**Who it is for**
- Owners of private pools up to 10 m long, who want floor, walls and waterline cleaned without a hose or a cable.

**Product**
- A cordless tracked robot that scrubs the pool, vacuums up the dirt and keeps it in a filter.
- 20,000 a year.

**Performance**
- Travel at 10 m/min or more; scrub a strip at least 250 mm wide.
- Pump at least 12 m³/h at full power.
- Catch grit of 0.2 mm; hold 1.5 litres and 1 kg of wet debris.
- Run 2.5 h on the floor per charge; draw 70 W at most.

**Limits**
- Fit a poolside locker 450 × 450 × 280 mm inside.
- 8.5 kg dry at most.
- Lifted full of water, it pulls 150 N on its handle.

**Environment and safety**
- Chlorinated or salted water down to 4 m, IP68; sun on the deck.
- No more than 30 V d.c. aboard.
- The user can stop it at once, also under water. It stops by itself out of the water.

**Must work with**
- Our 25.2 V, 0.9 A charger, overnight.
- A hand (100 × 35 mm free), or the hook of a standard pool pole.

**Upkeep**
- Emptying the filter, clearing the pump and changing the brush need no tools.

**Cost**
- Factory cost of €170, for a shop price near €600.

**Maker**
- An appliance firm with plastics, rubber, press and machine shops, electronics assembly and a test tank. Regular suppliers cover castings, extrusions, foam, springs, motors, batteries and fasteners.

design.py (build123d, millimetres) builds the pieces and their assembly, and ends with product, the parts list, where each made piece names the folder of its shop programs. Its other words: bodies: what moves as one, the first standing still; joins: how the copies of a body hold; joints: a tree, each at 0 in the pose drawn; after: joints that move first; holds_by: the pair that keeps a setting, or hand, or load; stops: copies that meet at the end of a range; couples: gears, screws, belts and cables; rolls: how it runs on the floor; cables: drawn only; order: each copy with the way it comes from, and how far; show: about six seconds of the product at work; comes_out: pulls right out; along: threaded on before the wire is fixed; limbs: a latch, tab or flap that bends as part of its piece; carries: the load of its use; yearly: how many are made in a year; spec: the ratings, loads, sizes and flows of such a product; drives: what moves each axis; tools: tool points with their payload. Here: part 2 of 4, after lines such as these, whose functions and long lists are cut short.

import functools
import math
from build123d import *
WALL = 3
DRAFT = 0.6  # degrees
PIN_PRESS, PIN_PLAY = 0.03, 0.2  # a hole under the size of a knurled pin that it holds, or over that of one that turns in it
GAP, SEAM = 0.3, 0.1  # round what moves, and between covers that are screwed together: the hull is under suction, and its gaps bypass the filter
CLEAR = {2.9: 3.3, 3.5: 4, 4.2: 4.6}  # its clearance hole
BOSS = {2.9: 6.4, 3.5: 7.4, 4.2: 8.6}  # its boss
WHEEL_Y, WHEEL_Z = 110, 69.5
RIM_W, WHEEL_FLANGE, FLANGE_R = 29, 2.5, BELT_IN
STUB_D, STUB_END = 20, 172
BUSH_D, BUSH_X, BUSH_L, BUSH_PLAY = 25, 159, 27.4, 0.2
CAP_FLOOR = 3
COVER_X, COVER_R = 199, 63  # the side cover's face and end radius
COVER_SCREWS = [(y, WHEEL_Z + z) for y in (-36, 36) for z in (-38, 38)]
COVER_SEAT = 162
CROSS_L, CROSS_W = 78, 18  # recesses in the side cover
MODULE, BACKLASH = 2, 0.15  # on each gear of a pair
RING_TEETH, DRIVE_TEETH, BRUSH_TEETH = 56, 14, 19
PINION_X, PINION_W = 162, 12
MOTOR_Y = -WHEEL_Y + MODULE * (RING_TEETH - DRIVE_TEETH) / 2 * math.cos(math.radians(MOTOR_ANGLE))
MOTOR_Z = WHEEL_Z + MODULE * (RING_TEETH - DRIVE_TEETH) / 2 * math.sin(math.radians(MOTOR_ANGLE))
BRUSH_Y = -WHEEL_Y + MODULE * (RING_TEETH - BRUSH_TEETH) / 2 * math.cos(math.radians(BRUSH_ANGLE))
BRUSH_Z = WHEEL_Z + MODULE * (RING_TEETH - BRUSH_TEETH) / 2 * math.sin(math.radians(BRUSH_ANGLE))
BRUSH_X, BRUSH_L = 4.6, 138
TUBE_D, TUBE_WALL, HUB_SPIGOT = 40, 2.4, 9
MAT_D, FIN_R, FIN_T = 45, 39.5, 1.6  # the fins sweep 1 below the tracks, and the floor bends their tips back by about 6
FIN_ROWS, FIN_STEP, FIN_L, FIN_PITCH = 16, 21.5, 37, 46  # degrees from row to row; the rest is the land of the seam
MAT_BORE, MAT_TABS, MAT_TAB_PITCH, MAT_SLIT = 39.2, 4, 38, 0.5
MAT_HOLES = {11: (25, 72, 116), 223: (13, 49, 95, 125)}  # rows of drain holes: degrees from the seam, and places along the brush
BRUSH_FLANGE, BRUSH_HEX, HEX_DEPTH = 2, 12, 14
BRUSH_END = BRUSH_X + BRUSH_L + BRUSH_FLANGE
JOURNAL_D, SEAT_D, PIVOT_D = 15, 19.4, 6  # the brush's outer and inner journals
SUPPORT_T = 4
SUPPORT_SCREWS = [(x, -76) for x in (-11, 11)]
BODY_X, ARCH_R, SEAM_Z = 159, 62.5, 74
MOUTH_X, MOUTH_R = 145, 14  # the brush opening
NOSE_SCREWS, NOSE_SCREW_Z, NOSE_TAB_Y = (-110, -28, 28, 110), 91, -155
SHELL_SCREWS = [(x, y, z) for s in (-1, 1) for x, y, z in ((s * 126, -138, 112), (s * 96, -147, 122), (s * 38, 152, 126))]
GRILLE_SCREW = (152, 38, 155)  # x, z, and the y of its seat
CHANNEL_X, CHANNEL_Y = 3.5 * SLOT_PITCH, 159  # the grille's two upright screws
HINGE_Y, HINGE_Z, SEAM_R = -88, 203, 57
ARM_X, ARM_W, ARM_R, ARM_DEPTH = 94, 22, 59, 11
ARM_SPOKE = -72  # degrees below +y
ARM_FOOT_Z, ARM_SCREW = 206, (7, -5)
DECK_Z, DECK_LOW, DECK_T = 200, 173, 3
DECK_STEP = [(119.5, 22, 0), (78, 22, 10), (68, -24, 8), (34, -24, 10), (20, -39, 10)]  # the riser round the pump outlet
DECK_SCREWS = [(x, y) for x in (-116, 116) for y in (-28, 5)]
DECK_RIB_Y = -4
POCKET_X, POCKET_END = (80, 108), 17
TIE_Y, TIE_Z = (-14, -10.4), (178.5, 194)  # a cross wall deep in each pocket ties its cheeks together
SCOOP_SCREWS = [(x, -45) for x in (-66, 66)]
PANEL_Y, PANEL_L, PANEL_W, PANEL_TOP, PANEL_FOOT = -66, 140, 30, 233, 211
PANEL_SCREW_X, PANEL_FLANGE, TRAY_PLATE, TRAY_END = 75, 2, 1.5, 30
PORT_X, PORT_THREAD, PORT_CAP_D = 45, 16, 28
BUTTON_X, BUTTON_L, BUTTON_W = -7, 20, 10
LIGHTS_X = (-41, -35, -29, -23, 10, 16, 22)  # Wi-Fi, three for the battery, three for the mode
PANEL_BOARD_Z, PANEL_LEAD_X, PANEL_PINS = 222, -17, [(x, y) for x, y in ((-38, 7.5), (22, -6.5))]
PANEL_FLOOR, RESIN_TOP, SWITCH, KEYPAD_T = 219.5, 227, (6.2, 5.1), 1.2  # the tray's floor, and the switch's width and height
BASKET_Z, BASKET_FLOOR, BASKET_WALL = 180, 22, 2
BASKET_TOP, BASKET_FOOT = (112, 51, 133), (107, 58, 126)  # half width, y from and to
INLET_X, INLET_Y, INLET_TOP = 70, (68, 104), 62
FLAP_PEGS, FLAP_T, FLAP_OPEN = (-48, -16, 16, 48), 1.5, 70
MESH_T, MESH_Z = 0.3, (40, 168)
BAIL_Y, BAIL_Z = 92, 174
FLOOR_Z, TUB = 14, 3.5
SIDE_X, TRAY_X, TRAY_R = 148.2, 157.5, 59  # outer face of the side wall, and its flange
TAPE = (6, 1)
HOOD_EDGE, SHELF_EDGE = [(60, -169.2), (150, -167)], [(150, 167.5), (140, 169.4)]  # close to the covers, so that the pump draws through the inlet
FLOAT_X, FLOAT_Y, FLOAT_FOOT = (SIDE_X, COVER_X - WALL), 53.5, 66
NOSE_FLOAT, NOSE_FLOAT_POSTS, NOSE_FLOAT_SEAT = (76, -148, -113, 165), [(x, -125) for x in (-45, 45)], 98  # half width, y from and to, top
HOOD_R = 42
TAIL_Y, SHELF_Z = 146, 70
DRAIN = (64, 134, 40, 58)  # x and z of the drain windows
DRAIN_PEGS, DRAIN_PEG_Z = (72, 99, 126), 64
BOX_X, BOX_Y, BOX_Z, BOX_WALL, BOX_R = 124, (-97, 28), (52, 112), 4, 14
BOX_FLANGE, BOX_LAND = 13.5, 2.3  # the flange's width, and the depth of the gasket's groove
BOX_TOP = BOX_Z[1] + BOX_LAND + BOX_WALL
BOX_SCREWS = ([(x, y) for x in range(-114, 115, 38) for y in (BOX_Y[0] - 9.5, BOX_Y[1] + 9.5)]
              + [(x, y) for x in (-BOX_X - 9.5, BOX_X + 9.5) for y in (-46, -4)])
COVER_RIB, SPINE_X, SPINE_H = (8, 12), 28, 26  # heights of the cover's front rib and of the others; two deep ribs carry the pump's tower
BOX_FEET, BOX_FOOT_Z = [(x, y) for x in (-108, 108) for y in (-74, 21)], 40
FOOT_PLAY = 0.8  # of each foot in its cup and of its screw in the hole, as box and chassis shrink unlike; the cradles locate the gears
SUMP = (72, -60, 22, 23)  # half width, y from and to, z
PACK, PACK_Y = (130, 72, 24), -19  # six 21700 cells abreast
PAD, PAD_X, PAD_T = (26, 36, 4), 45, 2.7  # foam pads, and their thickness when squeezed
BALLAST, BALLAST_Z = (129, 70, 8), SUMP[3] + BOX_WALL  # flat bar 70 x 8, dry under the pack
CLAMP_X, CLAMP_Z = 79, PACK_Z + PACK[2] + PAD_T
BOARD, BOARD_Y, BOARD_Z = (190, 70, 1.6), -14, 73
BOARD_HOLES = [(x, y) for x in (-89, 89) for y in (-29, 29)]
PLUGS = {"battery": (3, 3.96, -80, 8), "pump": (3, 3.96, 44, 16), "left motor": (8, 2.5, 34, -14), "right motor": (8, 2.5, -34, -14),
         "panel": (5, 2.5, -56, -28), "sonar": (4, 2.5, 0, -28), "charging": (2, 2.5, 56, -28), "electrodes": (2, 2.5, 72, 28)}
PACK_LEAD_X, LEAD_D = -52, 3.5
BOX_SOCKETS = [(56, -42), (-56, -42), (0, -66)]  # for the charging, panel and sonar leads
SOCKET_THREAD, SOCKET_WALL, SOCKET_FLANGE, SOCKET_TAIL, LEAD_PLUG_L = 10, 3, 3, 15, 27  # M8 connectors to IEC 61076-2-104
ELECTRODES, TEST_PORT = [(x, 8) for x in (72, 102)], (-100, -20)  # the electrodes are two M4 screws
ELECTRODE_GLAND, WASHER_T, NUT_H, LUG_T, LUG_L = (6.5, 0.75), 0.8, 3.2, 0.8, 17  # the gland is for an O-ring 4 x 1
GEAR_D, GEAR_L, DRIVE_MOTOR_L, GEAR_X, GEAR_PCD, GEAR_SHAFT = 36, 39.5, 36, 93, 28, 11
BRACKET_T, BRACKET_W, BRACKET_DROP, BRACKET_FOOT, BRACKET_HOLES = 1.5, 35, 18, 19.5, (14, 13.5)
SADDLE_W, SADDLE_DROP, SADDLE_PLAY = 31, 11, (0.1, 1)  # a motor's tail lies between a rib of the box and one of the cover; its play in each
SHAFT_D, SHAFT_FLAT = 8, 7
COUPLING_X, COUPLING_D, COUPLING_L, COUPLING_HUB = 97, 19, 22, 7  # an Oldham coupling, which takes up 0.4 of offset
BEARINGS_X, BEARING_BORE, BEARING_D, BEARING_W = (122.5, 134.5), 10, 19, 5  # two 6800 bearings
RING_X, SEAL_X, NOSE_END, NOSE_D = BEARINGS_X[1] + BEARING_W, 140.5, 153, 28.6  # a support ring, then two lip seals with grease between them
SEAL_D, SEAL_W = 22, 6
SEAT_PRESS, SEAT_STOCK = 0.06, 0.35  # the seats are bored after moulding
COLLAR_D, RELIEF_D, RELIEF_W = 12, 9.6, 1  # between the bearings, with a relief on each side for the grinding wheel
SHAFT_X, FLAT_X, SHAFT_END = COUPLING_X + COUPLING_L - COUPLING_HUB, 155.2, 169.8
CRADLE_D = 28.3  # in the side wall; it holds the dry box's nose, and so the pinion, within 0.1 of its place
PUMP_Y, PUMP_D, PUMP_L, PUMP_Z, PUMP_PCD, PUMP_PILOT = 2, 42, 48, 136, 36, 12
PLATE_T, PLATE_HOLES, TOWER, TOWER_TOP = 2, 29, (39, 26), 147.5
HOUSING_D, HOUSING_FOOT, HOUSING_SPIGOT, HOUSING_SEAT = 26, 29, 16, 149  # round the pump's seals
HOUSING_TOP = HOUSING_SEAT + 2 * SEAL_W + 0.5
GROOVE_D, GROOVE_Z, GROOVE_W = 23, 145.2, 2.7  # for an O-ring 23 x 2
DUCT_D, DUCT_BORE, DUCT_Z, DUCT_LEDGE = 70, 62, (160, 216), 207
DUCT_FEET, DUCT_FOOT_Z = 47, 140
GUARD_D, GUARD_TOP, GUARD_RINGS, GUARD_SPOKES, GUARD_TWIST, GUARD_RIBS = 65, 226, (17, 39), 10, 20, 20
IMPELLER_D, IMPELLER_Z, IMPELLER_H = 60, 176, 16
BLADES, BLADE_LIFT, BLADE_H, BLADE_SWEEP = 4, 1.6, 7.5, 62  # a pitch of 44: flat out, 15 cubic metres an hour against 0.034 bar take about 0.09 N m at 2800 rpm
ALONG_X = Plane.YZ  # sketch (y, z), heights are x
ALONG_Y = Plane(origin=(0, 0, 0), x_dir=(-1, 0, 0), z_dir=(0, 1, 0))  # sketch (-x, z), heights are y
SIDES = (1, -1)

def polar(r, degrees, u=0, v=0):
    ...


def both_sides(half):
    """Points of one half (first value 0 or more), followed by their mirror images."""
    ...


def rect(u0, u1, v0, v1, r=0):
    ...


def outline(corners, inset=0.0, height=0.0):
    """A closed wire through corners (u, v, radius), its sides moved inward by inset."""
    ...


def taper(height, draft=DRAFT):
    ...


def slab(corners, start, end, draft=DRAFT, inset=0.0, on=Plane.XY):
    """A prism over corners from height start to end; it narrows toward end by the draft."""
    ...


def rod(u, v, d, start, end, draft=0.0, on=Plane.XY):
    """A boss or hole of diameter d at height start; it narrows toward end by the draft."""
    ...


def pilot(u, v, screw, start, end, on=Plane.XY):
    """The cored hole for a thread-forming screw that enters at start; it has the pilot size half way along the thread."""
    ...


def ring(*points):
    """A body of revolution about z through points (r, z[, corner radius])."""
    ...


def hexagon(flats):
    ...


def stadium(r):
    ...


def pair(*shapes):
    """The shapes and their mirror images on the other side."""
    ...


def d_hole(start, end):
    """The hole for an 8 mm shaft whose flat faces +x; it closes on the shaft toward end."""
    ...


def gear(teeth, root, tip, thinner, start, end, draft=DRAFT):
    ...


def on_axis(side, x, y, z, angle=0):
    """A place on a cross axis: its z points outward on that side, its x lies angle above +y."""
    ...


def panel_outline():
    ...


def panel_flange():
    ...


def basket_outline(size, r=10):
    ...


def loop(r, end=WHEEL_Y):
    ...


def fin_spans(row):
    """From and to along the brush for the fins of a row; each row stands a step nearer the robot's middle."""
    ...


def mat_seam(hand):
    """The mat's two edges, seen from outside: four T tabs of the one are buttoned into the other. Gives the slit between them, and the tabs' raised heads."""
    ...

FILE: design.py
def brush_mat(hand):
    """Built on its axis from its inner end, with the seam along +x. It is wrapped on and buttoned, so that it is changed with the brush in place."""
    r, (slit, heads) = MAT_D / 2, mat_seam(hand)
    fin = [(r - 1, -FIN_T / 2 - 0.3), (FIN_R, -FIN_T / 2 + 0.2), (FIN_R, FIN_T / 2 - 0.2), (r - 1, FIN_T / 2 + 0.3)]
    with BuildPart() as mat:
        add(rod(0, 0, MAT_D, 0, BRUSH_L))
        add([Rot(0, 0, 180 + hand * FIN_STEP * (row - (FIN_ROWS - 1) / 2)) * slab(fin, a, b, 0) for row in range(FIN_ROWS) for a, b in fin_spans(row + (hand < 0))])
        add(heads)
        add([rod(0, 0, MAT_BORE, -1, BRUSH_L + 1), slit], mode=Mode.SUBTRACT)
        add([Rot(0, 0, hand * turn) * rod(0, z, 3, r - 4, r + 1, on=ALONG_X) for turn, row in MAT_HOLES.items() for z in row], mode=Mode.SUBTRACT)
    return mat.part


def make_left_brush_mat():
    return brush_mat(1)


def make_right_brush_mat():
    return brush_mat(-1)


def cross(y):
    a, b = CROSS_L / 2, CROSS_W / 2
    return [(y + u, WHEEL_Z + v, r) for k in range(4) for u, v, r in ((*polar(math.hypot(a, b), 90 * k - math.degrees(math.atan2(b, a))), 5),
            (*polar(math.hypot(a, b), 90 * k + math.degrees(math.atan2(b, a))), 5), (*polar(math.hypot(b, b), 90 * k + 45), 8))]


def make_side_cover():
    """Built with its face toward +z, the axles' line along x, and z = 0 on the posts of the chassis."""
    face = COVER_X - COVER_SEAT
    wells = [(y, z - WHEEL_Z) for y, z in COVER_SCREWS]
    with BuildPart() as cover:
        add(slab(loop(COVER_R), face - 4.8, face + 1, 1))
        add(slab(loop(COVER_R - 6), face, face + 2, -30), mode=Mode.SUBTRACT)  # leaves the raised rim
        add(slab(loop(COVER_R - 2.5), face - WALL, face - 6, -1), mode=Mode.SUBTRACT)
        add([Pos(0, -WHEEL_Z) * slab(cross(s * WHEEL_Y), face - 1, face + 1, -20) for s in SIDES], mode=Mode.SUBTRACT)
        add([rod(u, v, 12, 0, face - 1, -1) for u, v in wells])
        add([rod(u, v, 8, 2.5, face + 1, -1) + rod(u, v, CLEAR[3.5], -1, 3) for u, v in wells], mode=Mode.SUBTRACT)
    return cover.part


def make_wheel_bush():
    """The sleeve on the chassis's stub that a wheel turns on."""
    r, t = BUSH_D / 2, taper(BUSH_L, 0.5)
    with BuildPart() as bush:
        add(ring((STUB_D / 2 + 0.4, 0), (15, 0), (15, 1.8), (r, 1.8), (r - t, BUSH_L - 0.5), (r - t - 0.5, BUSH_L), (STUB_D / 2 + 0.1 - t, BUSH_L), (STUB_D / 2 + 0.1, 0.4)))
    return bush.part


def make_wheel_cap():
    """Reaches down the bush to the stub's end, and keeps bush and wheel on."""
    deep, r = BUSH_X + BUSH_L - STUB_END, STUB_D / 2 - 0.25
    with BuildPart() as cap:
        add(ring((CLEAR[4.2] / 2, 0), (r - 0.6, 0), (r - 0.15, 0.5), (r, deep), (15, deep), (15, deep + 2.5), (r - 2.3, deep + 2.5), (r - 2.5, CAP_FLOOR), (CLEAR[4.2] / 2, CAP_FLOOR)))
    return cap.part


def make_drive_pinion():
    """Built from the inner face of its teeth; one tooth and the shaft's flat face +x."""
    pitch, web = MODULE * DRIVE_TEETH / 2, SHAFT_END + 0.2 - PINION_X
    with BuildPart() as pinion:
        add(gear(DRIVE_TEETH, pitch - 1.25 * MODULE, pitch + MODULE, BACKLASH, 0, PINION_W, 0.5))
        add([rod(0, 0, 18, web, PINION_W + 1, -1), rod(0, 0, 17.8, web - 2.6, -1, -1)], mode=Mode.SUBTRACT)
        add(rod(0, 0, 12.8, web - 1, FLAT_X - PINION_X, DRAFT))
        add(d_hole(FLAT_X - PINION_X, web), mode=Mode.SUBTRACT)
    return pinion.part


def brush_hex(start, end, play=0.0):
    """The hexagon that drives a brush; it narrows toward end."""
    return slab(hexagon(BRUSH_HEX + play), start, end, 0.5)


def make_brush_pinion():
    """Pinion, journal and driving hexagon in one, built from the inner face of its teeth."""
    pitch, shoulder = MODULE * BRUSH_TEETH / 2, BRUSH_END - PINION_X
    with BuildPart() as pinion:
        add(gear(BRUSH_TEETH, pitch - 1.25 * MODULE, pitch + MODULE, BACKLASH, 0, PINION_W, 0.5))
        add(rod(0, 0, 27.6, WALL, PINION_W + 1, -1), mode=Mode.SUBTRACT)
        add(rod(0, 0, JOURNAL_D, 0, shoulder, 0.5))
        add(brush_hex(shoulder, shoulder - HEX_DEPTH))
        add([rod(0, 0, 8, shoulder - HEX_DEPTH + 2.5, PINION_W, -0.5), rod(0, 0, CLEAR[3.5], 0, -50)], mode=Mode.SUBTRACT)
    return pinion.part


def make_brush_bush():
    """Pressed into the side wall; built from the underside of its flange."""
    long, r, bore = BUSH_X - BRUSH_END - 0.3, SEAT_D / 2 + 0.03, JOURNAL_D / 2 + 0.13
    t = taper(long, 0.5)
    with BuildPart() as bush:
        add(ring((bore - t, -long), (r - t - 0.5, -long), (r - t, 0.6 - long), (r, 0), (12, 0), (12, 2.6), (bore + 0.5, 2.6), (bore, 2)))
    return bush.part


def make_brush_hub():
    """Closes each end of a brush's tube; its spigot tapers as the tube's bore does, with 0.05 a side for the cement. Built from its outer face inward."""
    r, end, floor = TUBE_D / 2 - TUBE_WALL - 0.05, BRUSH_FLANGE + HUB_SPIGOT, HEX_DEPTH + 2.5
    t = taper(HUB_SPIGOT, 0.5)
    with BuildPart() as hub:
        add(rod(0, 0, MAT_D + 1, 0, BRUSH_FLANGE))
        add(ring((r - 2.1, 1), (r + 0.01, 1), (r - t, end - 0.6), (r - 0.6, end), (r - 1.95, end)))
        add([rod(0, 0, 18, 1, floor, DRAFT), rod(0, 0, BOSS[3.5], floor, floor + 12, DRAFT)])
        add([brush_hex(0, HEX_DEPTH, 0.06), pilot(0, 0, 3.5, HEX_DEPTH - 1, floor + 13)], mode=Mode.SUBTRACT)
    return hub.part


def make_pivot_bush():
    """In the hexagon of a brush's inner hub; it turns on the centre pin."""
    with BuildPart() as bush:
        add(brush_hex(0, HEX_DEPTH, 0.12))
        add([rod(0, 0, PIVOT_D + PIN_PLAY, HEX_DEPTH, 0, -0.5), rod(0, 0, PIVOT_D + 1.2, 0, 0.6, 40)], mode=Mode.SUBTRACT)
    return bush.part


def tube_bores():
    return [rod(0, 0, TUBE_D - 2 * TUBE_WALL, z, BRUSH_L / 2, 0.5) for z in (0, BRUSH_L)]


def make_brush_tube():
    """A slot under each hole of the mat lets the air out, and the water in and out."""
    with BuildPart() as tube:
        Cylinder(TUBE_D / 2, BRUSH_L, align=(Align.CENTER, Align.CENTER, Align.MIN))
        add(tube_bores(), mode=Mode.SUBTRACT)
        add([slab(rect(-8, 8, z - 2, z + 2, 1.9), s * 12, s * TUBE_D / 2, -1, on=ALONG_X) for s, row in zip(SIDES, MAT_HOLES.values()) for z in row], mode=Mode.SUBTRACT)
    return tube.part


def make_brush_support():
    """The blade between the brush halves, with its foot under the floor."""
    (x, y), back, top = SUPPORT_SCREWS[-1], BRUSH_Y + HOOD_R, BRUSH_Z + HOOD_R - GAP
    blade = [(BRUSH_Y - 14, BRUSH_Z - 14, 12), (BRUSH_Y - 14, top, 3), (back - 0.7, top, HOOD_R - 1), (back, FLOOR_Z), (back + 3, FLOOR_Z - 1), (back + 3, FLOOR_Z - 3), (BRUSH_Y + 22, FLOOR_Z - 3, 10)]
    with BuildPart() as support:
        add([slab(blade, 0, s * (SUPPORT_T / 2 - 0.2), 0, on=ALONG_X) for s in SIDES])
        add(rod(BRUSH_Y, BRUSH_Z, 14, -SUPPORT_T / 2 - 0.3, SUPPORT_T / 2 + 0.3, on=ALONG_X))
        add([slab(rect(back - 4, y + 7, FLOOR_Z - 3, FLOOR_Z), 0, s * (x + 6), 0.5, on=ALONG_X) for s in SIDES])
        add(pair(slab(rect(x - 1.65, x + 12, y - 1.65, y + 1.65, 1.6), 0, 20, 0)), mode=Mode.SUBTRACT)
        add(rod(BRUSH_Y, BRUSH_Z, PIVOT_D - PIN_PRESS, -5, 5, on=ALONG_X), mode=Mode.SUBTRACT)
    return support.part


def make_float():
    """Fills the upper part of a track's loop between its wheels, on two posts; built from the side wall outward, with +y upward."""
    high = FLOAT_X[1] - FLOAT_X[0]
    with BuildPart() as block:
        add(slab(rect(-FLOAT_Y, FLOAT_Y, FLOAT_FOOT - WHEEL_Z, TRAY_R - 4, 5), 0, high, 1))
        add([rod(s * WHEEL_Y, 0, 2 * FLANGE_R + 2, -1, high + 1, -1) for s in SIDES], mode=Mode.SUBTRACT)
        add([rod(y, z - WHEEL_Z, 12, -1, high + 1, -1.5) for y, z in COVER_SCREWS if z > WHEEL_Z], mode=Mode.SUBTRACT)
    return block.part


def make_nose_float():
    """Stands on the brush hood, with a groove for the sonar's lead."""
    (x, front, back, top), foot = NOSE_FLOAT, BRUSH_Z + HOOD_R + TUB
    with BuildPart() as block:
        add(slab(rect(-x, x, front, back, 5), foot, top, 1))
        add(slab([(front - 1, top - 22), (front + 13, top + 1), (front - 1, top + 1)], -x - 1, x + 1, 0, on=ALONG_X), mode=Mode.SUBTRACT)  # under the brow
        add(slab(rect(-5, 5, front - 5, front + 15, 4), foot - 1, top + 1, -1), mode=Mode.SUBTRACT)
        add([rod(u, v, 12, NOSE_FLOAT_SEAT, top + 1, -1) + rod(u, v, BOSS[3.5] + 0.5, foot - 1, NOSE_FLOAT_SEAT + 1, -1) for u, v in NOSE_FLOAT_POSTS], mode=Mode.SUBTRACT)
    return block.part


def make_slot_cover():
    """Shuts the cradle over the dry box's nose, and caps the seals against grit; the pinion keeps it in. Built on the shaft from the wall's outer face, with +x upward."""
    top, half, deep = WHEEL_Z + TRAY_R - MOTOR_Z, CRADLE_D / 2 - 0.1, NOSE_END - SIDE_X + 0.1
    key = lambda foot: [(foot, -half - taper(foot, 1)), (top, -half - taper(top, 1)), (top, half + taper(top, 1)), (foot, half + taper(foot, 1))]
    with BuildPart() as cover:
        add(slab(rect(-half - 3, top - WALL - 0.4, -half - 3, half + 3, 4), 0, 1.6))
        add([slab(key(10), 0, -1.4), slab(key(top - WALL + 0.4), 0, TRAY_X - SIDE_X)])  # it fills the wall and its flange
        add(rod(0, 0, CRADLE_D + 3.2, 1, deep + 1.5, DRAFT))
        add([rod(0, 0, CRADLE_D + 0.1, -2, deep, DRAFT), rod(0, 0, SHAFT_D + 0.6, 0, deep + 2, 0.5)], mode=Mode.SUBTRACT)
    return cover.part


# ======== chassis


def tub(depth=0.0, reach=200):
    """All that lies above the chassis's underside, or depth above it: brush hood, floor, tail and shelf."""
    hood, back = BRUSH_Z + HOOD_R, BRUSH_Y + HOOD_R
    side = [(-220, 300), (-220, hood), (back - 0.3, hood, HOOD_R - 0.5), (back + 0.5, FLOOR_Z, 5), (124, FLOOR_Z, 5), (TAIL_Y - 0.4, 36, 6), (TAIL_Y, SHELF_Z, 0.5), (220, SHELF_Z), (220, 300)]
    return slab(side, -reach, reach, 0, depth, ALONG_X)


def inlet(start, end, inset=0.0, draft=DRAFT):
    return slab(rect(-INLET_X, INLET_X, *INLET_Y, 5), start, end, draft, inset)


def chassis_posts():
    """Hollow posts, with screws from below, for the shell and the dry box: x, y, z of the foot and of the top."""
    return [*((x, y, BRUSH_Z + HOOD_R + 1 if y < 0 else SHELF_Z + 1, z) for x, y, z in SHELL_SCREWS), *((x, y, FLOOR_Z + 1, BOX_FOOT_Z) for x, y in BOX_FEET)]


def post_wells():
    return [rod(x, y, 8.6, top - TUB, foot - 2, -0.8) + rod(x, y, 3.5 + FOOT_PLAY if (x, y) in BOX_FEET else CLEAR[3.5], top - 4, top + 1) for x, y, foot, top in chassis_posts()]


def cradle(more=0.0):
    """The slot in the left wall into which the dry box's nose is lowered."""
    r, high = CRADLE_D / 2 + more, 140 - MOTOR_Z
    side = [(MOTOR_Y + s * (r + taper(z, 1) * math.copysign(1, z)), MOTOR_Z + z, corner) for s, z, corner in ((1, high, 0), (-1, high, 0), (-1, -r, r - 0.01), (1, -r, r - 0.01))]
    return slab(side, 140, TRAY_X + 0.5, 0, on=ALONG_X)


def grille_notch():
    """Where a screw pocket of the grille enters the side wall, with the screw's pilot."""
    x, z, seat = GRILLE_SCREW
    return slab(rect(-170, -144, z - 8, z + 8), seat, 180, -1, on=ALONG_Y) + pilot(-x, z, 2.9, seat + 1, seat - 10, on=ALONG_Y)


def drain_windows():
    x0, x1, z0, z1 = DRAIN
    wide = (x1 - x0 - 8) / 3
    return [slab(rect(x, x + wide, z0, z1, 2), TAIL_Y - 5, TAIL_Y + 2, -1, on=ALONG_Y) for x in (x0 + k * (wide + 4) for k in range(3))]


def side_wall():
    """The left wall: a tray that opens outward, with the wheels' stubs, the brush's seat and the cover's bosses."""
    root, (gx, gz, seat) = SIDE_X - 1, GRILLE_SCREW
    with BuildPart() as wall:
        add(slab(stadium(TRAY_R), MOUTH_X - 2, TRAY_X, 0, on=ALONG_X))
        add(slab(stadium(TRAY_R - WALL), SIDE_X, TRAY_X + 1, -1, on=ALONG_X), mode=Mode.SUBTRACT)
        add(slab(rect(0, MOUTH_X - 0.4, -200, 200), FLOOR_Z, 140, -0.5) & tub(TUB / 2), mode=Mode.SUBTRACT)
        add(slab(rect(0, MOUTH_X, -200, 200), 83, 0, -0.5) - tub(TUB / 2), mode=Mode.SUBTRACT)
        for y in (-WHEEL_Y, WHEEL_Y):
            add(rod(y, WHEEL_Z, STUB_D - 0.2, STUB_END, root, -0.5, ALONG_X))
            add([slab([polar(r, a + t, y, WHEEL_Z) for r, t in ((9, -7), (15, -4), (15, 4), (9, 7))], BUSH_X, root, -DRAFT, on=ALONG_X) for a in range(0, 360, 90)])
            add(rod(y, WHEEL_Z, STUB_D - 4.8, SIDE_X, STUB_END + 1, -0.5, ALONG_X), mode=Mode.SUBTRACT)
            add(rod(y, WHEEL_Z, BOSS[4.2] - 0.6, STUB_END, root, -0.5, ALONG_X))
            add(pilot(y, WHEEL_Z, 4.2, STUB_END + 1, SIDE_X + 1, on=ALONG_X), mode=Mode.SUBTRACT)
        add([rod(BRUSH_Y, BRUSH_Z, SEAT_D + 5, BUSH_X, root, -DRAFT, ALONG_X), slab(rect(seat - 12, seat + 1, gz - 3.3, gz + 3.3), root, gx + 3.4, on=ALONG_X)])
        add([rod(y, z, BOSS[3.5], COVER_SEAT, root, -DRAFT, ALONG_X) for y, z in COVER_SCREWS])
        add([pilot(y, z, 3.5, COVER_SEAT + 1, SIDE_X, on=ALONG_X) for y, z in COVER_SCREWS], mode=Mode.SUBTRACT)
        add([brush_seat(), cradle(), grille_notch()], mode=Mode.SUBTRACT)
    return wall.part


def brush_seat():
    return rod(BRUSH_Y, BRUSH_Z, SEAT_D + 2 * taper(1, 0.5), BUSH_X + 1, MOUTH_X - 1, 0.5, ALONG_X)


def chassis_bosses():
    """Bosses that stand on the floor, shelf or hood: x, y, z of the foot and top, and from which side the screw comes (1: above)."""
    return [*((x, y, FLOOR_Z, FLOOR_Z + 12, -1) for x, y in SUPPORT_SCREWS),
            *((s * CHANNEL_X, CHANNEL_Y, SHELF_Z, SHELF_Z + 11, -1) for s in SIDES), *((x, y, BRUSH_Z + HOOD_R, NOSE_FLOAT_SEAT, 1) for x, y in NOSE_FLOAT_POSTS)]


def chassis_pilots(side):
    return [pilot(x, y, 3.5, top + 1, foot + 2) if side > 0 else pilot(x, y, 2.9, foot - 1, top - 2) for x, y, foot, top, way in chassis_bosses() if way == side]


def make_chassis():
    floor, hood, cup = FLOOR_Z + TUB, BRUSH_Z + HOOD_R + TUB, (BOSS[3.5] + FOOT_PLAY) / 2
    with BuildPart() as chassis:
        add(tub(0, MOUTH_X + 1.5) & slab(both_sides(HOOD_EDGE + SHELF_EDGE), 0, 100, 0))
        add(tub(TUB), mode=Mode.SUBTRACT)
        add(pair(side_wall()))
        add([rod(x, y, 13.6, top, foot, -0.8) for x, y, foot, top in chassis_posts()])
        add([Pos(x, y, BOX_FOOT_Z) * ring((cup, 0), (6.8, 0), (6.7, 3), (cup + 0.8, 3), (cup + 0.05, 1.5)) for x, y in BOX_FEET])  # cups that lead the dry box's feet home
        add([rod(x, y, BOSS[3.5 if way > 0 else 2.9], top, foot + 1, -DRAFT) for x, y, foot, top, way in chassis_bosses()])
        add([slab(rect(x - 5.5, x + 5.5, NOSE_TAB_Y, NOSE_TAB_Y + 2.5), NOSE_SCREW_Z + 4, hood - 1, -DRAFT) for x in NOSE_SCREWS])
        add(inlet(floor - 1, BASKET_FLOOR + 8, 0.2, 3))  # the collar that enters the basket
        add([slab(rect(x - 1, x + 1, -84, 122), BASKET_FLOOR, floor - 1, -1) for x in (-92, -76, 76, 92)])  # the basket stands on these ribs
        add([slab(rect(-MOUTH_X - 1, MOUTH_X + 1, y - 1, y + 1), BASKET_FLOOR, floor - 1, -1) for y in (-30, 45)])
        add(rod(0, 0, 20, FLOOR_Z + 1, WHEEL_Z - TRAY_R, 35))  # the dome that takes the sprue
        add(rod(0, 0, 15, floor + 1, FLOOR_Z - 0.5, 35), mode=Mode.SUBTRACT)
        add(pair(*(rod(x, DRAIN_PEG_Z, 4, TAIL_Y - 1, TAIL_Y + 4, 1, ALONG_Y) for x in DRAIN_PEGS)))
        add([inlet(FLOOR_Z - 1, BASKET_FLOOR + 9, 2.2, 3), *post_wells(), *pair(*drain_windows()), *chassis_pilots(1), *chassis_pilots(-1)], mode=Mode.SUBTRACT)
        add([slab(rect(x - 1.65, x + 1.65, NOSE_SCREW_Z - 1.65, 110, 1.6), NOSE_TAB_Y - 1, NOSE_TAB_Y + 4, 0, on=ALONG_Y) for x in NOSE_SCREWS], mode=Mode.SUBTRACT)
        add(pair(slab(rect(NOSE_SCREWS[-1] - 4.5, NOSE_SCREWS[-1] + 4.5, -170, -161), 75, 90, 0)), mode=Mode.SUBTRACT)  # for the nose frame's ears
    return chassis.part


def make_drain_flap():
    """Hangs on three pegs outside the drain windows; suction shuts it. Built round its middle peg."""
    x0, x1, z0, _ = DRAIN
    with BuildPart() as flap:
        with BuildSketch():
            with Locations((0, (z0 - 3 + 5 - DRAIN_PEG_Z) / 2)):
                RectangleRounded(x1 - x0 + 6, DRAIN_PEG_Z + 5 - z0 + 3, 2)
            with Locations([(x - DRAIN_PEGS[1], 0) for x in DRAIN_PEGS]):
                Circle(1.8, mode=Mode.SUBTRACT)
        extrude(amount=FLAP_T)
    return flap.part


def make_side_tape():
    """Foam tape along a side wall's flange, on which the shell closes. Built from its inner edge, with +y upward."""
    with BuildPart() as tape:
        add(slab(loop(TRAY_R + TAPE[1]), 0, TAPE[0], 0) - slab(loop(TRAY_R), 0, TAPE[0], 0))
        add(slab(rect(-200, 200, -100, SEAM_Z - WHEEL_Z + 2), 0, TAPE[0], 0), mode=Mode.SUBTRACT)
    return tape.part


# ======== dry box


def box_outline():
    return rect(-BOX_X, BOX_X, *BOX_Y, BOX_R)


def box_body(depth=0.0):
    """The box with its battery sump, depth inside its outer face. Its front edge is bevelled to clear the brush hood."""
    x, front, back, bottom = SUMP
    bevel = slab([(-84, BOX_Z[0]), (60, BOX_Z[0]), (60, 160), (-156, 160)], -150, 150, 0, depth, ALONG_X)
    upper = slab(box_outline(), BOX_Z[1] + 4 * depth, BOX_Z[0] - 1, DRAFT, depth - taper(4 * depth)) & bevel
    return upper + slab(rect(-x, x, front, back, 8), BOX_Z[0] + depth + 1, bottom + depth, DRAFT, depth)


def shaft_bore(side, stock):
    """The seats of the bearings and the seals, with their lead-in and the hole behind their shoulder; with stock for boring, they have draft."""
    small, big, floor = (BEARING_D - SEAT_PRESS) / 2, (SEAL_D - SEAT_PRESS) / 2, BEARINGS_X[0]
    return on_axis(side, 0, MOTOR_Y, MOTOR_Z) * ring(
        (0, BOX_X - 5), (8.25, BOX_X - 5), (8.25, floor), (small - stock, floor), (small - stock / 2, RING_X - 0.4 - stock), (small + 0.25, RING_X), (big - stock, RING_X),
        (big - stock / 2, NOSE_END - 1 - stock), (big + 0.5, NOSE_END), (big + 0.5, NOSE_END + 1), (0, NOSE_END + 1))


def bracket_screws():
    return [(s * (GEAR_X + BRACKET_HOLES[0]), MOTOR_Y + v * BRACKET_HOLES[1]) for s in SIDES for v in SIDES]


def box_bosses():
    """Bosses on the floor inside: x, y, top."""
    return [*((x, y, MOTOR_Z - BRACKET_DROP) for x, y in bracket_screws()), *((x, BOARD_Y + y, BOARD_Z) for x, y in BOARD_HOLES), *((s * CLAMP_X, PACK_Y, CLAMP_Z) for s in SIDES)]


def motor_saddle(front, edge, root, play):
    """A rib across a motor's tail, from front rearward, with a seat for the motor in its edge."""
    rib = slab(rect(SPINE_X - 1.1, SPINE_X + 1.1, front, MOTOR_Y + SADDLE_W / 2), edge, root, -DRAFT)
    return rib - rod(MOTOR_Y, MOTOR_Z, GEAR_D + 2 * play, 0, GEAR_X, on=ALONG_X)


def make_dry_box(stock=0.0):
    top = BOX_Z[1]
    with BuildPart() as box:
        add(box_body())
        add(slab(box_outline(), top, top - BOX_WALL, 1, -BOX_FLANGE))
        add(slab(box_outline(), top, top + BOX_LAND, 1, -4.4))
        add(slab(box_outline(), top, top + 3, -1, -2.4) - slab(box_outline(), top, top + 3, 1, 1.6), mode=Mode.SUBTRACT)  # groove for a 3 mm cord
        add([rod(x, y, BOSS[3.5], top + BOX_LAND, top - 11, DRAFT) for x, y in BOX_SCREWS])
        add([rod(MOTOR_Y, MOTOR_Z, NOSE_D, s * (BOX_X - 2), s * NOSE_END, DRAFT, ALONG_X) for s in SIDES])
        add([rod(x, y, BOSS[3.5], BOX_FOOT_Z, BOX_Z[0] + 1, -DRAFT) for x, y in BOX_FEET])
        add(box_body(BOX_WALL), mode=Mode.SUBTRACT)
        add([rod(x, y, BOSS[2.9], z, BOX_Z[0] + 1, -DRAFT) & box_body(1) for x, y, z in box_bosses()])
        add(pair(motor_saddle(BOX_Y[0], MOTOR_Z - SADDLE_DROP, BOX_Z[0] + 2, SADDLE_PLAY[0]) & box_body(1)))
        long, wide = PACK[0] / 2 + 0.3, PACK[1] / 2 + 0.3
        ribs = [*(rect(long, long + 4.5, y - 1, y + 1) for y in (PACK_Y - 22, PACK_Y + 22)), *(rect(44, 46, *sorted((PACK_Y + s * wide, PACK_Y + s * (wide + 2.5)))) for s in SIDES)]
        add(pair(*(slab(rib, BOX_Z[0] + 2, SUMP[3] + 2, -DRAFT) for rib in ribs)))  # they locate the pack
        add(pair(*(slab(rect(19, 21, *sorted((PACK_Y + s * (BALLAST[1] / 2 + 0.2), PACK_Y + s * (wide + 2.5)))), BALLAST_Z + BALLAST[2], SUMP[3] + 2, -DRAFT) for s in SIDES)))  # and these the ballast
        add([pilot(x, y, 2.9, z + 1, max(z - 16, BOX_Z[0] + 2.5) if y > -80 else z - 8.5) for x, y, z in box_bosses()], mode=Mode.SUBTRACT)
        add([pilot(x, y, 3.5, top + 4, top - 12) for x, y in BOX_SCREWS] + [shaft_bore(s, stock) for s in SIDES], mode=Mode.SUBTRACT)
        add([pilot(x, y, 3.5, BOX_FOOT_Z - 1, BOX_Z[0] + 0.5) for x, y in BOX_FEET], mode=Mode.SUBTRACT)
    return box.part


def make_box_gasket():
    """An endless 3 mm cord, as moulded; the groove squeezes it by a quarter."""
    path = outline(box_outline(), -0.4)
    with BuildPart() as gasket:
        with BuildSketch(Plane(origin=path @ 0, z_dir=path % 0)):
            Circle(1.5)
        sweep(path=path)
    return gasket.part

def tower(depth=0.0):
    """The pump motor's housing on the cover."""
    x, y = TOWER
    return slab(rect(-x, x, PUMP_Y - y, PUMP_Y + y, y - 1), TOWER_TOP - depth, BOX_TOP - 1 - 3 * depth, -1, depth)


def spine():
    """A deep rib on the cover, which rises from the front wall to the tower."""
    front, top = BOX_Y[0], BOX_TOP + SPINE_H
    bevel = [(front - 1, BOX_TOP + COVER_RIB[0] + 1), (front + 2 * SPINE_H, top + 1), (front - 1, top + 1)]
    return slab(rect(SPINE_X - 1.1, SPINE_X + 1.1, front, PUMP_Y - 14), top, BOX_TOP - 1, -DRAFT) - slab(bevel, 0, BOX_X, 0, on=ALONG_X)


def housing_bore():
    """Through the tower's roof and its collar, with a lead-in for the O-ring."""
    r, under = HOUSING_D / 2 + 0.05, TOWER_TOP - BOX_WALL
    return Pos(0, PUMP_Y) * ring((0, under - 1), (r + 0.5, under - 1), (r + 0.5, under), (r + 0.04, under + 1.4), (r, HOUSING_SEAT + 1), (0, HOUSING_SEAT + 1))


def make_box_cover():
    under, (low, high) = BOX_TOP - BOX_WALL, (BOX_TOP + h for h in COVER_RIB)
    with BuildPart() as cover:
        add(slab(box_outline(), under, BOX_TOP, 1, -BOX_FLANGE))
        add(slab(box_outline(), under + 1, under - 3, 3, BOX_WALL + 0.2) - slab(box_outline(), under + 2, under - 4, -1, BOX_WALL + 2.6))  # the lip that locates it
        add([slab(rect(-BOX_X, BOX_X, y - 1.1, y + 1.1), z, BOX_TOP - 1, -1) for y, z in ((-88, low), (-7, high))])
        add([slab(rect(x - 1.1, x + 1.1, *BOX_Y), high, BOX_TOP - 1, -1) for x in (-86, 86)])
        add(pair(spine()))
        add(pair(motor_saddle(MOTOR_Y - SADDLE_W / 2, MOTOR_Z + SADDLE_DROP + 2, under + 1, SADDLE_PLAY[1])))
        add([tower(), rod(0, PUMP_Y, HOUSING_D + 7, HOUSING_SEAT, TOWER_TOP - 1, -DRAFT)])
        add(tower(BOX_WALL), mode=Mode.SUBTRACT)
        add([rod(s * PLATE_HOLES, PUMP_Y, BOSS[2.9], TOWER_TOP - 1, z, DRAFT) for s in SIDES for z in (PUMP_Z + PLATE_T, TOWER_TOP + 1.5)])
        add([rod(s * DUCT_FEET, PUMP_Y, BOSS[3.5], DUCT_FOOT_Z, BOX_TOP - 1, -DRAFT) for s in SIDES])
        add(rod(*TEST_PORT, 9, under + 1, under - 6, DRAFT))
        add([housing_bore(), *cover_pilots(1), *cover_pilots(-1)], mode=Mode.SUBTRACT)
        add([rod(x, y, 18, BOX_TOP - SOCKET_WALL, under - 1, -3) for x, y in BOX_SOCKETS], mode=Mode.SUBTRACT)  # for the sockets' nuts
        add([rod(x, y, ELECTRODE_GLAND[0], BOX_TOP - ELECTRODE_GLAND[1], BOX_TOP + 1) for x, y in ELECTRODES], mode=Mode.SUBTRACT)
        holes = [*((p, CLEAR[3.5]) for p in BOX_SCREWS), *((p, SOCKET_THREAD + 0.2) for p in BOX_SOCKETS), *((p, 4.2) for p in ELECTRODES)]
        add([*(rod(*p, d, under - 8, BOX_TOP + 1) for p, d in holes), pilot(*TEST_PORT, 4.2, BOX_TOP + 1, under - 7)], mode=Mode.SUBTRACT)
    return cover.part


def cover_pilots(side):
    if side > 0:
        return [pilot(s * DUCT_FEET, PUMP_Y, 3.5, DUCT_FOOT_Z + 1, BOX_TOP) for s in SIDES]
    return [pilot(s * PLATE_HOLES, PUMP_Y, 2.9, PUMP_Z, TOWER_TOP - 1) for s in SIDES]


def make_ballast():
    with BuildPart() as bar:
        Box(*BALLAST, align=(Align.CENTER, Align.CENTER, Align.MIN))
    return bar.part


def make_battery_pad():
    with BuildPart() as pad:
        with BuildSketch():
            RectangleRounded(*PAD[:2], 3)
        extrude(amount=PAD[2])
    return pad.part


def make_battery_clamp():
    with BuildPart() as clamp:
        add(slab(rect(-CLAMP_X - 6, CLAMP_X + 6, -18, 18, 6), 0, 2.5))
        add([slab(rect(-CLAMP_X - 2, CLAMP_X + 2, y - 0.8, y + 0.8), 2, 6.6) for y in (-16, -10.5, -5, 5, 10.5, 16)])
        add([rod(s * CLAMP_X, 0, CLEAR[2.9], -1, 3) for s in SIDES], mode=Mode.SUBTRACT)
    return clamp.part


def make_main_board():
    long, wide, thick = BOARD
    with BuildPart() as board:
        with BuildSketch():
            Rectangle(long, wide)
            with Locations(BOARD_HOLES):
                Circle(1.6, mode=Mode.SUBTRACT)
            with Locations((PACK_LEAD_X, wide / 2)):  # for the battery's lead
                SlotOverall(40, 10, rotation=90, mode=Mode.SUBTRACT)
            with Locations([(x + k * pitch, y) for _, pitch, x, y in (PLUGS["battery"], PLUGS["pump"]) for k in (-1, 0, 1)]):  # for the power headers' pins
                Circle(0.85, mode=Mode.SUBTRACT)
        extrude(amount=thick)
    return board.part


def gearbox_holes():
    return [polar(GEAR_PCD / 2, 45 + 90 * k) for k in range(4)]


def gearbox_window():
    """The hole for the gearbox's 22 mm pilot, with a slot for each screw."""
    r, end, half = 11.1, GEAR_PCD / 2 + 1.7, 1.7
    root = math.degrees(math.asin(half / r))
    slot = lambda a: [polar(r, a - root), *((*polar(half, a + s * 90, *polar(end, a)), half - 0.01) for s in (-1, 1)), polar(r, a + root)]
    return [corner for a in range(45, 360, 90) for corner in (*slot(a), (*polar(r / math.cos(math.radians(45 - root)), a + 45), r - 0.01))]


def make_motor_bracket():
    """Built on the gearbox's face, with +x upward; the foot points outward along z."""
    t, drop = BRACKET_T, BRACKET_DROP
    with BuildPart() as bracket:
        side = [(19, 0), (19, t), (t - drop, t, t), (t - drop, BRACKET_FOOT), (-drop, BRACKET_FOOT), (-drop, 0, 2 * t)]
        add(slab(side, -BRACKET_W / 2, BRACKET_W / 2, 0, on=Plane.XZ))
        add(slab(gearbox_window(), -1, t + 1, 0), mode=Mode.SUBTRACT)
        add([rod(s * BRACKET_HOLES[1], BRACKET_HOLES[0], 3.4, -drop - 1, t + 1 - drop, on=ALONG_X) for s in SIDES], mode=Mode.SUBTRACT)
    return bracket.part


def make_output_shaft():
    """Carries the pinion; built on its axis with heights that are x, and both flats toward +x. The seals' land is a step under the bearings' seats, so that pressing these on doesn't score it."""
    r, seat, relief, collar, left, right = SHAFT_D / 2, BEARING_BORE / 2, RELIEF_D / 2, COLLAR_D / 2, BEARINGS_X[0] + BEARING_W, BEARINGS_X[1]
    with BuildPart() as shaft:
        add(ring((0, SHAFT_X), (r - 0.4, SHAFT_X), (r, SHAFT_X + 0.4), (r, BEARINGS_X[0] - 2), (seat, BEARINGS_X[0] - 0.5), (seat, left - RELIEF_W), (relief, left - RELIEF_W), (relief, left),
                 (collar, left), (collar, right), (relief, right), (relief, right + RELIEF_W), (seat, right + RELIEF_W), (seat, RING_X), (r, RING_X + 2), (r, SHAFT_END - 1.5), (r - 0.5, SHAFT_END), (0, SHAFT_END)))
        add([slab(rect(SHAFT_FLAT - r, 2 * r, -r, r), a, b, 0) for a, b in ((FLAT_X, SHAFT_END + 1), (SHAFT_X - 1, SHAFT_X + COUPLING_HUB))], mode=Mode.SUBTRACT)
        add(ring((0, SHAFT_END - 14), (1.65, SHAFT_END - 13), (1.65, SHAFT_END - 10), (2, SHAFT_END - 10), (2, SHAFT_END + 1), (0, SHAFT_END + 1)), mode=Mode.SUBTRACT)  # M4
    return shaft.part


# ======== pump


def pump_holes():
    return [polar(PUMP_PCD / 2, 45 + 90 * k) for k in range(4)]


def make_pump_plate():
    with BuildPart() as plate:
        with BuildSketch():
            SlotOverall(2 * PLATE_HOLES + 12, 36)
            Circle(HOUSING_SPIGOT / 2 + 0.2, mode=Mode.SUBTRACT)
            with Locations(*pump_holes(), *((s * PLATE_HOLES, 0) for s in SIDES)):
                Circle(1.7, mode=Mode.SUBTRACT)
        extrude(amount=PLATE_T)
    return plate.part


def make_seal_housing():
    """Stands on the motor's pilot, so that the seals run true with the shaft, and leads the motor's heat out into the water."""
    r, foot, spigot, pilot_r, seat, groove = (d / 2 for d in (HOUSING_D, HOUSING_FOOT, HOUSING_SPIGOT, PUMP_PILOT + 0.02, SEAL_D, GROOVE_D))
    low, plate, roof = PUMP_Z + 0.2, PUMP_Z + PLATE_T, TOWER_TOP - BOX_WALL
    with BuildPart() as housing:
        add(ring((pilot_r, low), (spigot, low), (spigot, plate), (foot, plate), (foot, roof), (r, roof), (r, GROOVE_Z), (groove, GROOVE_Z), (groove, GROOVE_Z + GROOVE_W), (r, GROOVE_Z + GROOVE_W),
                 (r, HOUSING_TOP - 1.5), (r - 0.5, HOUSING_TOP), (seat + 0.4, HOUSING_TOP), (seat, HOUSING_TOP - 1), (seat, HOUSING_SEAT), (pilot_r, HOUSING_SEAT)))
    return housing.part


def along_blades(section, r):
    """A level section, screwed along each blade's helix, between the blade's two edges and out to the radius r."""
    twisted = Pos(0, 0, BLADE_LIFT - BLADE_H / 4) * Rot(0, 0, BLADE_SWEEP / 4) * Solid.extrude_linear_with_rotation(Face(outline(section)), (0, 0, 0), (0, 0, 1.5 * BLADE_H), -1.5 * BLADE_SWEEP)
    one = twisted & slab([(0, 0), *(polar(1.4 * r, -share * BLADE_SWEEP) for share in (0, 0.5, 1))], -1, IMPELLER_H, 0)
    return [Rot(0, 0, 360 * k / BLADES) * one for k in range(BLADES)]


def under_blades(r):
    """The room beneath each blade's middle, out to the radius r, from the hub's core."""
    return along_blades([polar(6.4, 0), *(polar(2 * r, a) for a in (0, -48, -96)), polar(6.4, -96), polar(6.4, -48)], r)


def make_impeller():
    """Turning anticlockwise from above, it throws the water upward."""
    tip = IMPELLER_D / 2 - 0.2
    with BuildPart() as impeller:
        add(rod(0, 0, 14.6, 0, IMPELLER_H, DRAFT))
        add([room & rod(0, 0, 14.8, 0, IMPELLER_H, -DRAFT) for room in under_blades(10)])  # under a blade the hub's draft runs the other way
        add(along_blades([(6.5, -1.3), (tip, -3.6), (tip, 3.6), (6.5, 1.3)], tip))  # about 1.7 thick across the face
        add([d_hole(0, 12.2), rod(0, 0, 10, 12.2, IMPELLER_H + 1, -2)], mode=Mode.SUBTRACT)
    return impeller.part


GUARD_PEG_Z = DUCT_LEDGE + 3.6


def bayonet_slots():
    """Two L slots in the duct's rim. A slit behind each makes the rim above it a spring finger, with a detent before the slot's end."""
    entry, low, high = -(GUARD_D + DUCT_D) / 4 * math.sin(math.radians(GUARD_TWIST)), GUARD_PEG_Z - 2.2, GUARD_PEG_Z + 1.65
    side = [(entry - 2.8, 220), (entry - 2.8, low, 1), (1.7, low, 1), (1.7, high - 1.2), (14, high - 1.2, 0.5), (14, high, 0.5), (-0.6, high), (-2.2, high - 0.55), (-3.9, high), (entry + 2.8, high, 0.6), (entry + 2.8, 220)]
    return [Rot(0, 0, turn) * slab(side, 27, 40, 0, on=ALONG_X) for turn in (0, 180)]


def duct_wells():
    return [rod(s * DUCT_FEET, 0, 8, DUCT_FOOT_Z + 2.5, DUCT_Z[0] + 9, -1) + rod(s * DUCT_FEET, 0, CLEAR[3.5], DUCT_FOOT_Z - 1, DUCT_FOOT_Z + 3) for s in SIDES]


def make_pump_duct():
    """Built round the pump's axis: bell mouth, bore, and the ledge for the guard."""
    (foot, top), bore, out, seat = DUCT_Z, DUCT_BORE / 2, DUCT_D / 2, GUARD_D / 2 + 0.2
    with BuildPart() as duct:
        add(ring((bore + 4.5, foot), (out + 3, foot), (out + 3, foot + 2.5), (out + 0.2, foot + 6, 3), (out - 0.3, top), (seat + 0.2, top), (seat, DUCT_LEDGE), (bore, DUCT_LEDGE), (bore + 0.4, foot + 6, 8)))
        add(pair(slab(rect(out + 1.5, DUCT_FEET, -6, 6), foot, foot + 2.5), rod(DUCT_FEET, 0, 13.2, foot, DUCT_FOOT_Z, 1), rod(DUCT_FEET, 0, 13.2, foot, foot + 2.5)))
        add(duct_wells() + bayonet_slots(), mode=Mode.SUBTRACT)
    return duct.part


def guard_ribs(d, start, end, draft):
    """For the fingers, round the guard's rim."""
    return [rod(*polar(GUARD_D / 2, 360 * (k + 0.5) / GUARD_RIBS), d, start, end, draft) for k in range(GUARD_RIBS)]


def make_impeller_guard():
    r, under = GUARD_D / 2, GUARD_TOP - 7
    hub, middle = (d / 2 for d in GUARD_RINGS)
    with BuildPart() as guard:
        add(ring((r - 1.7, DUCT_LEDGE), (r - 0.4, DUCT_LEDGE), (r, DUCT_LEDGE + 0.6), (r, GUARD_PEG_Z), (r - 0.2, GUARD_TOP), (r - 1.7, GUARD_TOP), (r - 1.9, under)))
        add([ring((a - 0.8, under), (a + 0.8, under), (a + 0.7, GUARD_TOP), (a - 0.7, GUARD_TOP)) for a in (hub, middle)])
        add(rod(0, 0, 2 * hub, under, under + 1.6))
        add([Rot(0, 0, 90 + 360 * k / GUARD_SPOKES) * slab(rect(hub, r - 1, -0.75, 0.75), under, GUARD_TOP) for k in range(GUARD_SPOKES)])
        add(guard_ribs(1.6, DUCT_Z[1] + 0.5, GUARD_TOP - 0.5, DRAFT))
        add([rod(0, GUARD_PEG_Z, 3.2, s * (r - 1), s * (DUCT_D / 2 - 0.4), on=ALONG_X) for s in SIDES])
    return guard.part


# ======== deck, hinges and control panel


def deck_step(depth=0.0):
    """The deck's upper level, out past its front and sides."""
    plan = both_sides([(140, -110, 0), (140, DECK_STEP[0][1], 0), *DECK_STEP[1:]])
    return slab(plan, DECK_Z - depth, DECK_LOW - DECK_T - depth, -1, depth)


def hinge_bore(d):
    return rod(HINGE_Y, HINGE_Z, d, POCKET_X[0] - 5, POCKET_X[1] + 30, on=ALONG_X)


def over_tie():
    """The room over a pocket's cross wall, for the hinge arm's foot."""
    return slab(rect(POCKET_X[0] + 1.2, POCKET_X[1] - 1.2, TIE_Y[0] - 2, TIE_Y[1] + 2), DECK_Z, TIE_Z[1], 2)


def make_deck():
    (inner, outer), wide, middle = POCKET_X, DECK_STEP[0][0], DECK_Z - DECK_T / 2
    cheek = lambda end: [(end, middle), (end - 0.2, 178), (TIE_Y[0] - 4, 178), (HINGE_Y + 8, 191, 8), (HINGE_Y - 6, middle - 1, 4), (HINGE_Y - 4.5, HINGE_Z + 4.6, 4), (HINGE_Y + 8, HINGE_Z + 4.6, 6), (HINGE_Y + 24, middle)]
    plan = both_sides([(wide, -52, 3), (wide, 42.3, 3), (78, 42.3, 2), (75, 35, 2)])
    with BuildPart() as deck:
        add([deck_step(), slab(rect(-130, 130, -60, 60), DECK_LOW - DECK_T, DECK_LOW, 0)])
        add(deck_step(DECK_T), mode=Mode.SUBTRACT)
        add(slab(plan, DECK_LOW - DECK_T - 1, DECK_Z + 1), mode=Mode.INTERSECT)
        add(pair(slab(rect(inner, outer, -60, POCKET_END, 4), 190, DECK_Z + 1, 0)), mode=Mode.SUBTRACT)  # the hinge arms swing here
        for x, end in ((inner - 1.3, TIE_Y[1] + 0.4), (outer + 1.3, POCKET_END + 4)):
            blade = slab(rect(x - 1.4, x + 1.4, -100, 30), middle, 215) + slab(rect(x - 1.4, x + 1.4, -100, 30), middle, 177)
            add(pair(slab(cheek(end), x - 2, x + 2, 0, on=ALONG_X) & blade))
        add(pair(slab(rect(outer + 0.5, wide - 0.5, DECK_RIB_Y - 0.8, DECK_RIB_Y + 0.8), DECK_Z - 1, DECK_Z + 3)))
        add(pair(slab(rect(inner - 2, outer + 2, *TIE_Y), middle, TIE_Z[0]) - over_tie()))
        add(slab(rect(-DUCT_D / 2 - 1.2, DUCT_D / 2 + 1.2, PUMP_Y - DUCT_D / 2 - 1.2, 90, DUCT_D / 2 + 1), 165, DECK_LOW + 1, 0), mode=Mode.SUBTRACT)
        add([rod(x, y, CLEAR[2.9], DECK_Z + 1, DECK_Z - 4) for x, y in DECK_SCREWS + SCOOP_SCREWS] + pair(hinge_bore(4 - PIN_PRESS)), mode=Mode.SUBTRACT)
    return deck.part


def make_hinge_arm():
    """A gooseneck, built about its pin (z), with +x rearward and +y upward."""
    foot, out, half = ARM_FOOT_Z - HINGE_Z, ARM_R + ARM_DEPTH, ARM_W / 2
    screw, end = ARM_SCREW[1] - HINGE_Y, math.degrees(math.asin((foot + 1) / ARM_R))

    def band(depth, z):
        """The gooseneck's line, depth thick toward its outside."""
        at = lambda r, a, aside=0: Vector(*polar(aside, ARM_SPOKE - 90, *polar(r, a)), z)
        t, corner = taper(z), ARM_SPOKE - math.degrees(math.asin(depth / (ARM_R + depth)))
        a, b = ARM_R + t, ARM_R + depth - t
        return Wire([Edge.make_line(at(3, ARM_SPOKE, t), at(a, ARM_SPOKE, t)), Edge.make_three_point_arc(at(a, ARM_SPOKE, t), at(a, -30), at(a, end)),
                     Edge.make_line(at(a, end), at(b, end * a / b)), Edge.make_three_point_arc(at(b, end * a / b), at(b, -30), at(b, corner, -t)),
                     Edge.make_line(at(b, corner, -t), at(3, ARM_SPOKE, min(depth, 4) - t)), Edge.make_line(at(3, ARM_SPOKE, min(depth, 4) - t), at(3, ARM_SPOKE, t))])

    with BuildPart() as arm:
        for s in SIDES:
            add(Solid.make_loft([band(3, 0), band(3, s * half)], ruled=True))
            add([Solid.make_loft([band(ARM_DEPTH, 0), band(ARM_DEPTH, s * 1.3)], ruled=True), rod(0, 0, 9, 0, s * ((POCKET_X[1] - POCKET_X[0]) / 2 - 0.3), DRAFT)])
            add([Rot(0, 0, a) * slab(rect(ARM_R + 1, out - 0.3, -1, 1), 0, s * (half - 0.5)) for a in (-64, -46, -28, -10)])
            add(slab(rect(ARM_R + 0.3, screw + 6, foot, foot + 3), 0, s * (half + 0.6), 0.5))
        add(slab([(out - 2, foot + 1), (out - 2, foot - 14), (screw + 5, foot - 1), (screw + 5, foot + 1)], -1.5, 1.5, 0))
        add([*(rod(0, 0, 4 + PIN_PLAY, 0, s * 20, -DRAFT) for s in SIDES), *arm_screw_holes()], mode=Mode.SUBTRACT)
    return arm.part


def arm_screw_holes():
    """Slots that open to the sides of the arm's foot."""
    z, u = ARM_SCREW[0], ARM_SCREW[1] - HINGE_Y
    return [slab(rect(u - 1.65, u + 1.65, *sorted((s * (z - 1.65), s * 20)), 1.6), -10, 0, 0, on=Plane.XZ) for s in SIDES]


def panel_room():
    """The board's compartment of the control panel, from its round end to the charging socket's bay."""
    return [(*c[:2], c[2] if c[0] < 0 else 4) for c in rect(-PANEL_L / 2 + 2, TRAY_END, PANEL_Y - PANEL_W / 2 + 2, PANEL_Y + PANEL_W / 2 - 2, PANEL_W / 2 - 2.5)]


def button(play=0.0):
    return rect(BUTTON_X - BUTTON_L / 2 - play, BUTTON_X + BUTTON_L / 2 + play, PANEL_Y - BUTTON_W / 2 - play, PANEL_Y + BUTTON_W / 2 + play, BUTTON_W / 2 - 0.2)


def panel_screw_holes():
    return [rod(s * PANEL_SCREW_X, PANEL_Y, CLEAR[2.9], PANEL_FOOT - 3, PANEL_FOOT + 3) for s in SIDES]


def make_control_panel():
    under = PANEL_TOP - 2
    with BuildPart() as panel:
        add([slab(panel_outline(), PANEL_FOOT, PANEL_TOP, 0.5), slab(panel_flange(), PANEL_FOOT, PANEL_FOOT + PANEL_FLANGE)])
        add(slab(panel_outline(), under, PANEL_FOOT - 1, -0.7, 2), mode=Mode.SUBTRACT)
        add([slab(button(0.3), under - 1, PANEL_TOP + 1, 0), rod(PORT_X, PANEL_Y, PORT_THREAD + 0.2, under - 1, PANEL_TOP + 1)], mode=Mode.SUBTRACT)
        add([rod(x, PANEL_Y, 3, under - 1, PANEL_TOP + 1) for x in LIGHTS_X] + panel_screw_holes(), mode=Mode.SUBTRACT)
    return panel.part


def tray_cup(top):
    return slab(panel_room(), PANEL_FLOOR, top, -0.5, 1.8)


def tray_posts():
    """The board lies on four posts, and two pins locate it."""
    return [*(rod(x, PANEL_Y + s * abs(y), 3.4, PANEL_BOARD_Z, PANEL_FLOOR - 0.5, -DRAFT) for x, y in PANEL_PINS for s in SIDES),
            *(rod(x, PANEL_Y + y, 2, PANEL_BOARD_Z, PANEL_BOARD_Z + 2.2, 1) for x, y in PANEL_PINS)]


def make_panel_tray():
    """The cup in which the board is potted. Its rim holds the keypad, and has notches that let the water in under it, so that depth doesn't press the button."""
    rim = PANEL_TOP - 2 - 0.75 * KEYPAD_T
    with BuildPart() as tray:
        add([slab(panel_flange(), PANEL_FOOT - TRAY_PLATE, PANEL_FOOT), slab(panel_room(), rim, PANEL_FOOT - 1, -0.5, 0.3)])
        add([tray_cup(rim + 1), slab(panel_room(), PANEL_FLOOR - 1.5, PANEL_FOOT - 3, -0.5, 1.7)], mode=Mode.SUBTRACT)
        add(tray_posts())
        add([slab(rect(x - 3, x + 3, PANEL_Y - 15, PANEL_Y + 15), rim - 2, rim + 1, -3) for x in (-45, 15)], mode=Mode.SUBTRACT)
        add([rod(PANEL_LEAD_X, PANEL_Y, LEAD_D + 0.1, PANEL_FOOT, PANEL_BOARD_Z), rod(PORT_X, PANEL_Y, 13, PANEL_FOOT - 3, PANEL_FOOT + 1), *panel_screw_holes()], mode=Mode.SUBTRACT)
    return tray.part


def make_keypad():
    """Translucent silicone: the button over its switch, and a pip over each light."""
    under = PANEL_TOP - 2
    with BuildPart() as keypad:
        add(slab(panel_room(), under, under - KEYPAD_T, 0, 0.2))
        add([slab(button(), under, PANEL_TOP + 1, 3), rod(BUTTON_X, PANEL_Y, 4, under, PANEL_BOARD_Z + 1.6 + SWITCH[1] + 0.3, 3)])
        add([rod(x, PANEL_Y, 3, under, z) for x in LIGHTS_X for z in (PANEL_TOP, RESIN_TOP + 1)])
    return keypad.part


def make_panel_board():
    with BuildPart() as board:
        add(Pos(0, -PANEL_Y) * slab(panel_room(), 0, 1.6, 0, 2.6))
        add([rod(x, y, 2.2, -1, 2) for x, y in PANEL_PINS], mode=Mode.SUBTRACT)
    return board.part


# ======== filter basket


def basket_body(depth=0.0):
    top = BASKET_Z + (depth > 0)
    return Solid.make_loft([outline(basket_outline(BASKET_FOOT), depth, BASKET_FLOOR + depth), outline(basket_outline(BASKET_TOP), depth, top)], ruled=True)


def basket_wall(k):
    """The inner face of the basket's wall k (rear, left, front, right) as a plane whose z points inward, and its half widths at MESH_Z."""
    way, middle = Vector(*polar(1, 90 - 90 * k), 0), (BASKET_TOP[1] + BASKET_TOP[2]) / 2
    sizes = [((back - front) / 2, x) if k % 2 == 0 else (x, (back - front) / 2) for x, front, back in (BASKET_FOOT, BASKET_TOP)]
    share = lambda z: (z - BASKET_FLOOR - BASKET_WALL) / (BASKET_Z + 1 - BASKET_FLOOR - BASKET_WALL)
    reach, wide = ([a + (b - a) * share(z) - BASKET_WALL for z in MESH_Z] for a, b in zip(*sizes))
    low, high = (Vector(0, middle, z) + way * r for z, r in zip(MESH_Z, reach))
    along = way.cross(Vector(0, 0, 1))
    return Plane(origin=low, x_dir=along, z_dir=along.cross(high - low)), wide, (high - low).length


def mesh_outline(k):
    _, (low, high), tall = basket_wall(k)
    return [(9 - low, -4, 2), (low - 9, -4, 2), (high - 9, tall + 1, 2), (9 - high, tall + 1, 2)]


def basket_windows(k):
    """The long walls have a mullion."""
    plane, (low, high), tall = basket_wall(k)
    spans = [((4.5, low - 13), (4.5, high - 13)), ((13 - low, -4.5), (13 - high, -4.5))] if k % 2 == 0 else [((13 - low, low - 13), (13 - high, high - 13))]
    return [slab([(a, 0, 3), (b, 0, 3), (d, tall - 3, 3), (c, tall - 3, 3)], 0.5, -BASKET_WALL - 1, -5, on=plane) for (a, b), (c, d) in spans]


def bail_bores():
    return pair(rod(BAIL_Y, BAIL_Z, 3 - PIN_PRESS, BASKET_TOP[0] - 3, 130, on=ALONG_X))


def chimney_room():
    """The inlet's passage up to the flap, whose pegs stand on a ledge at its front."""
    return [inlet(BASKET_FLOOR - 1, INLET_TOP - BASKET_WALL, 0, 3), slab(rect(-INLET_X + 3, INLET_X - 3, INLET_Y[0] + 9, INLET_Y[1] - 3, 3), INLET_TOP - 3, INLET_TOP + 1, 0)]
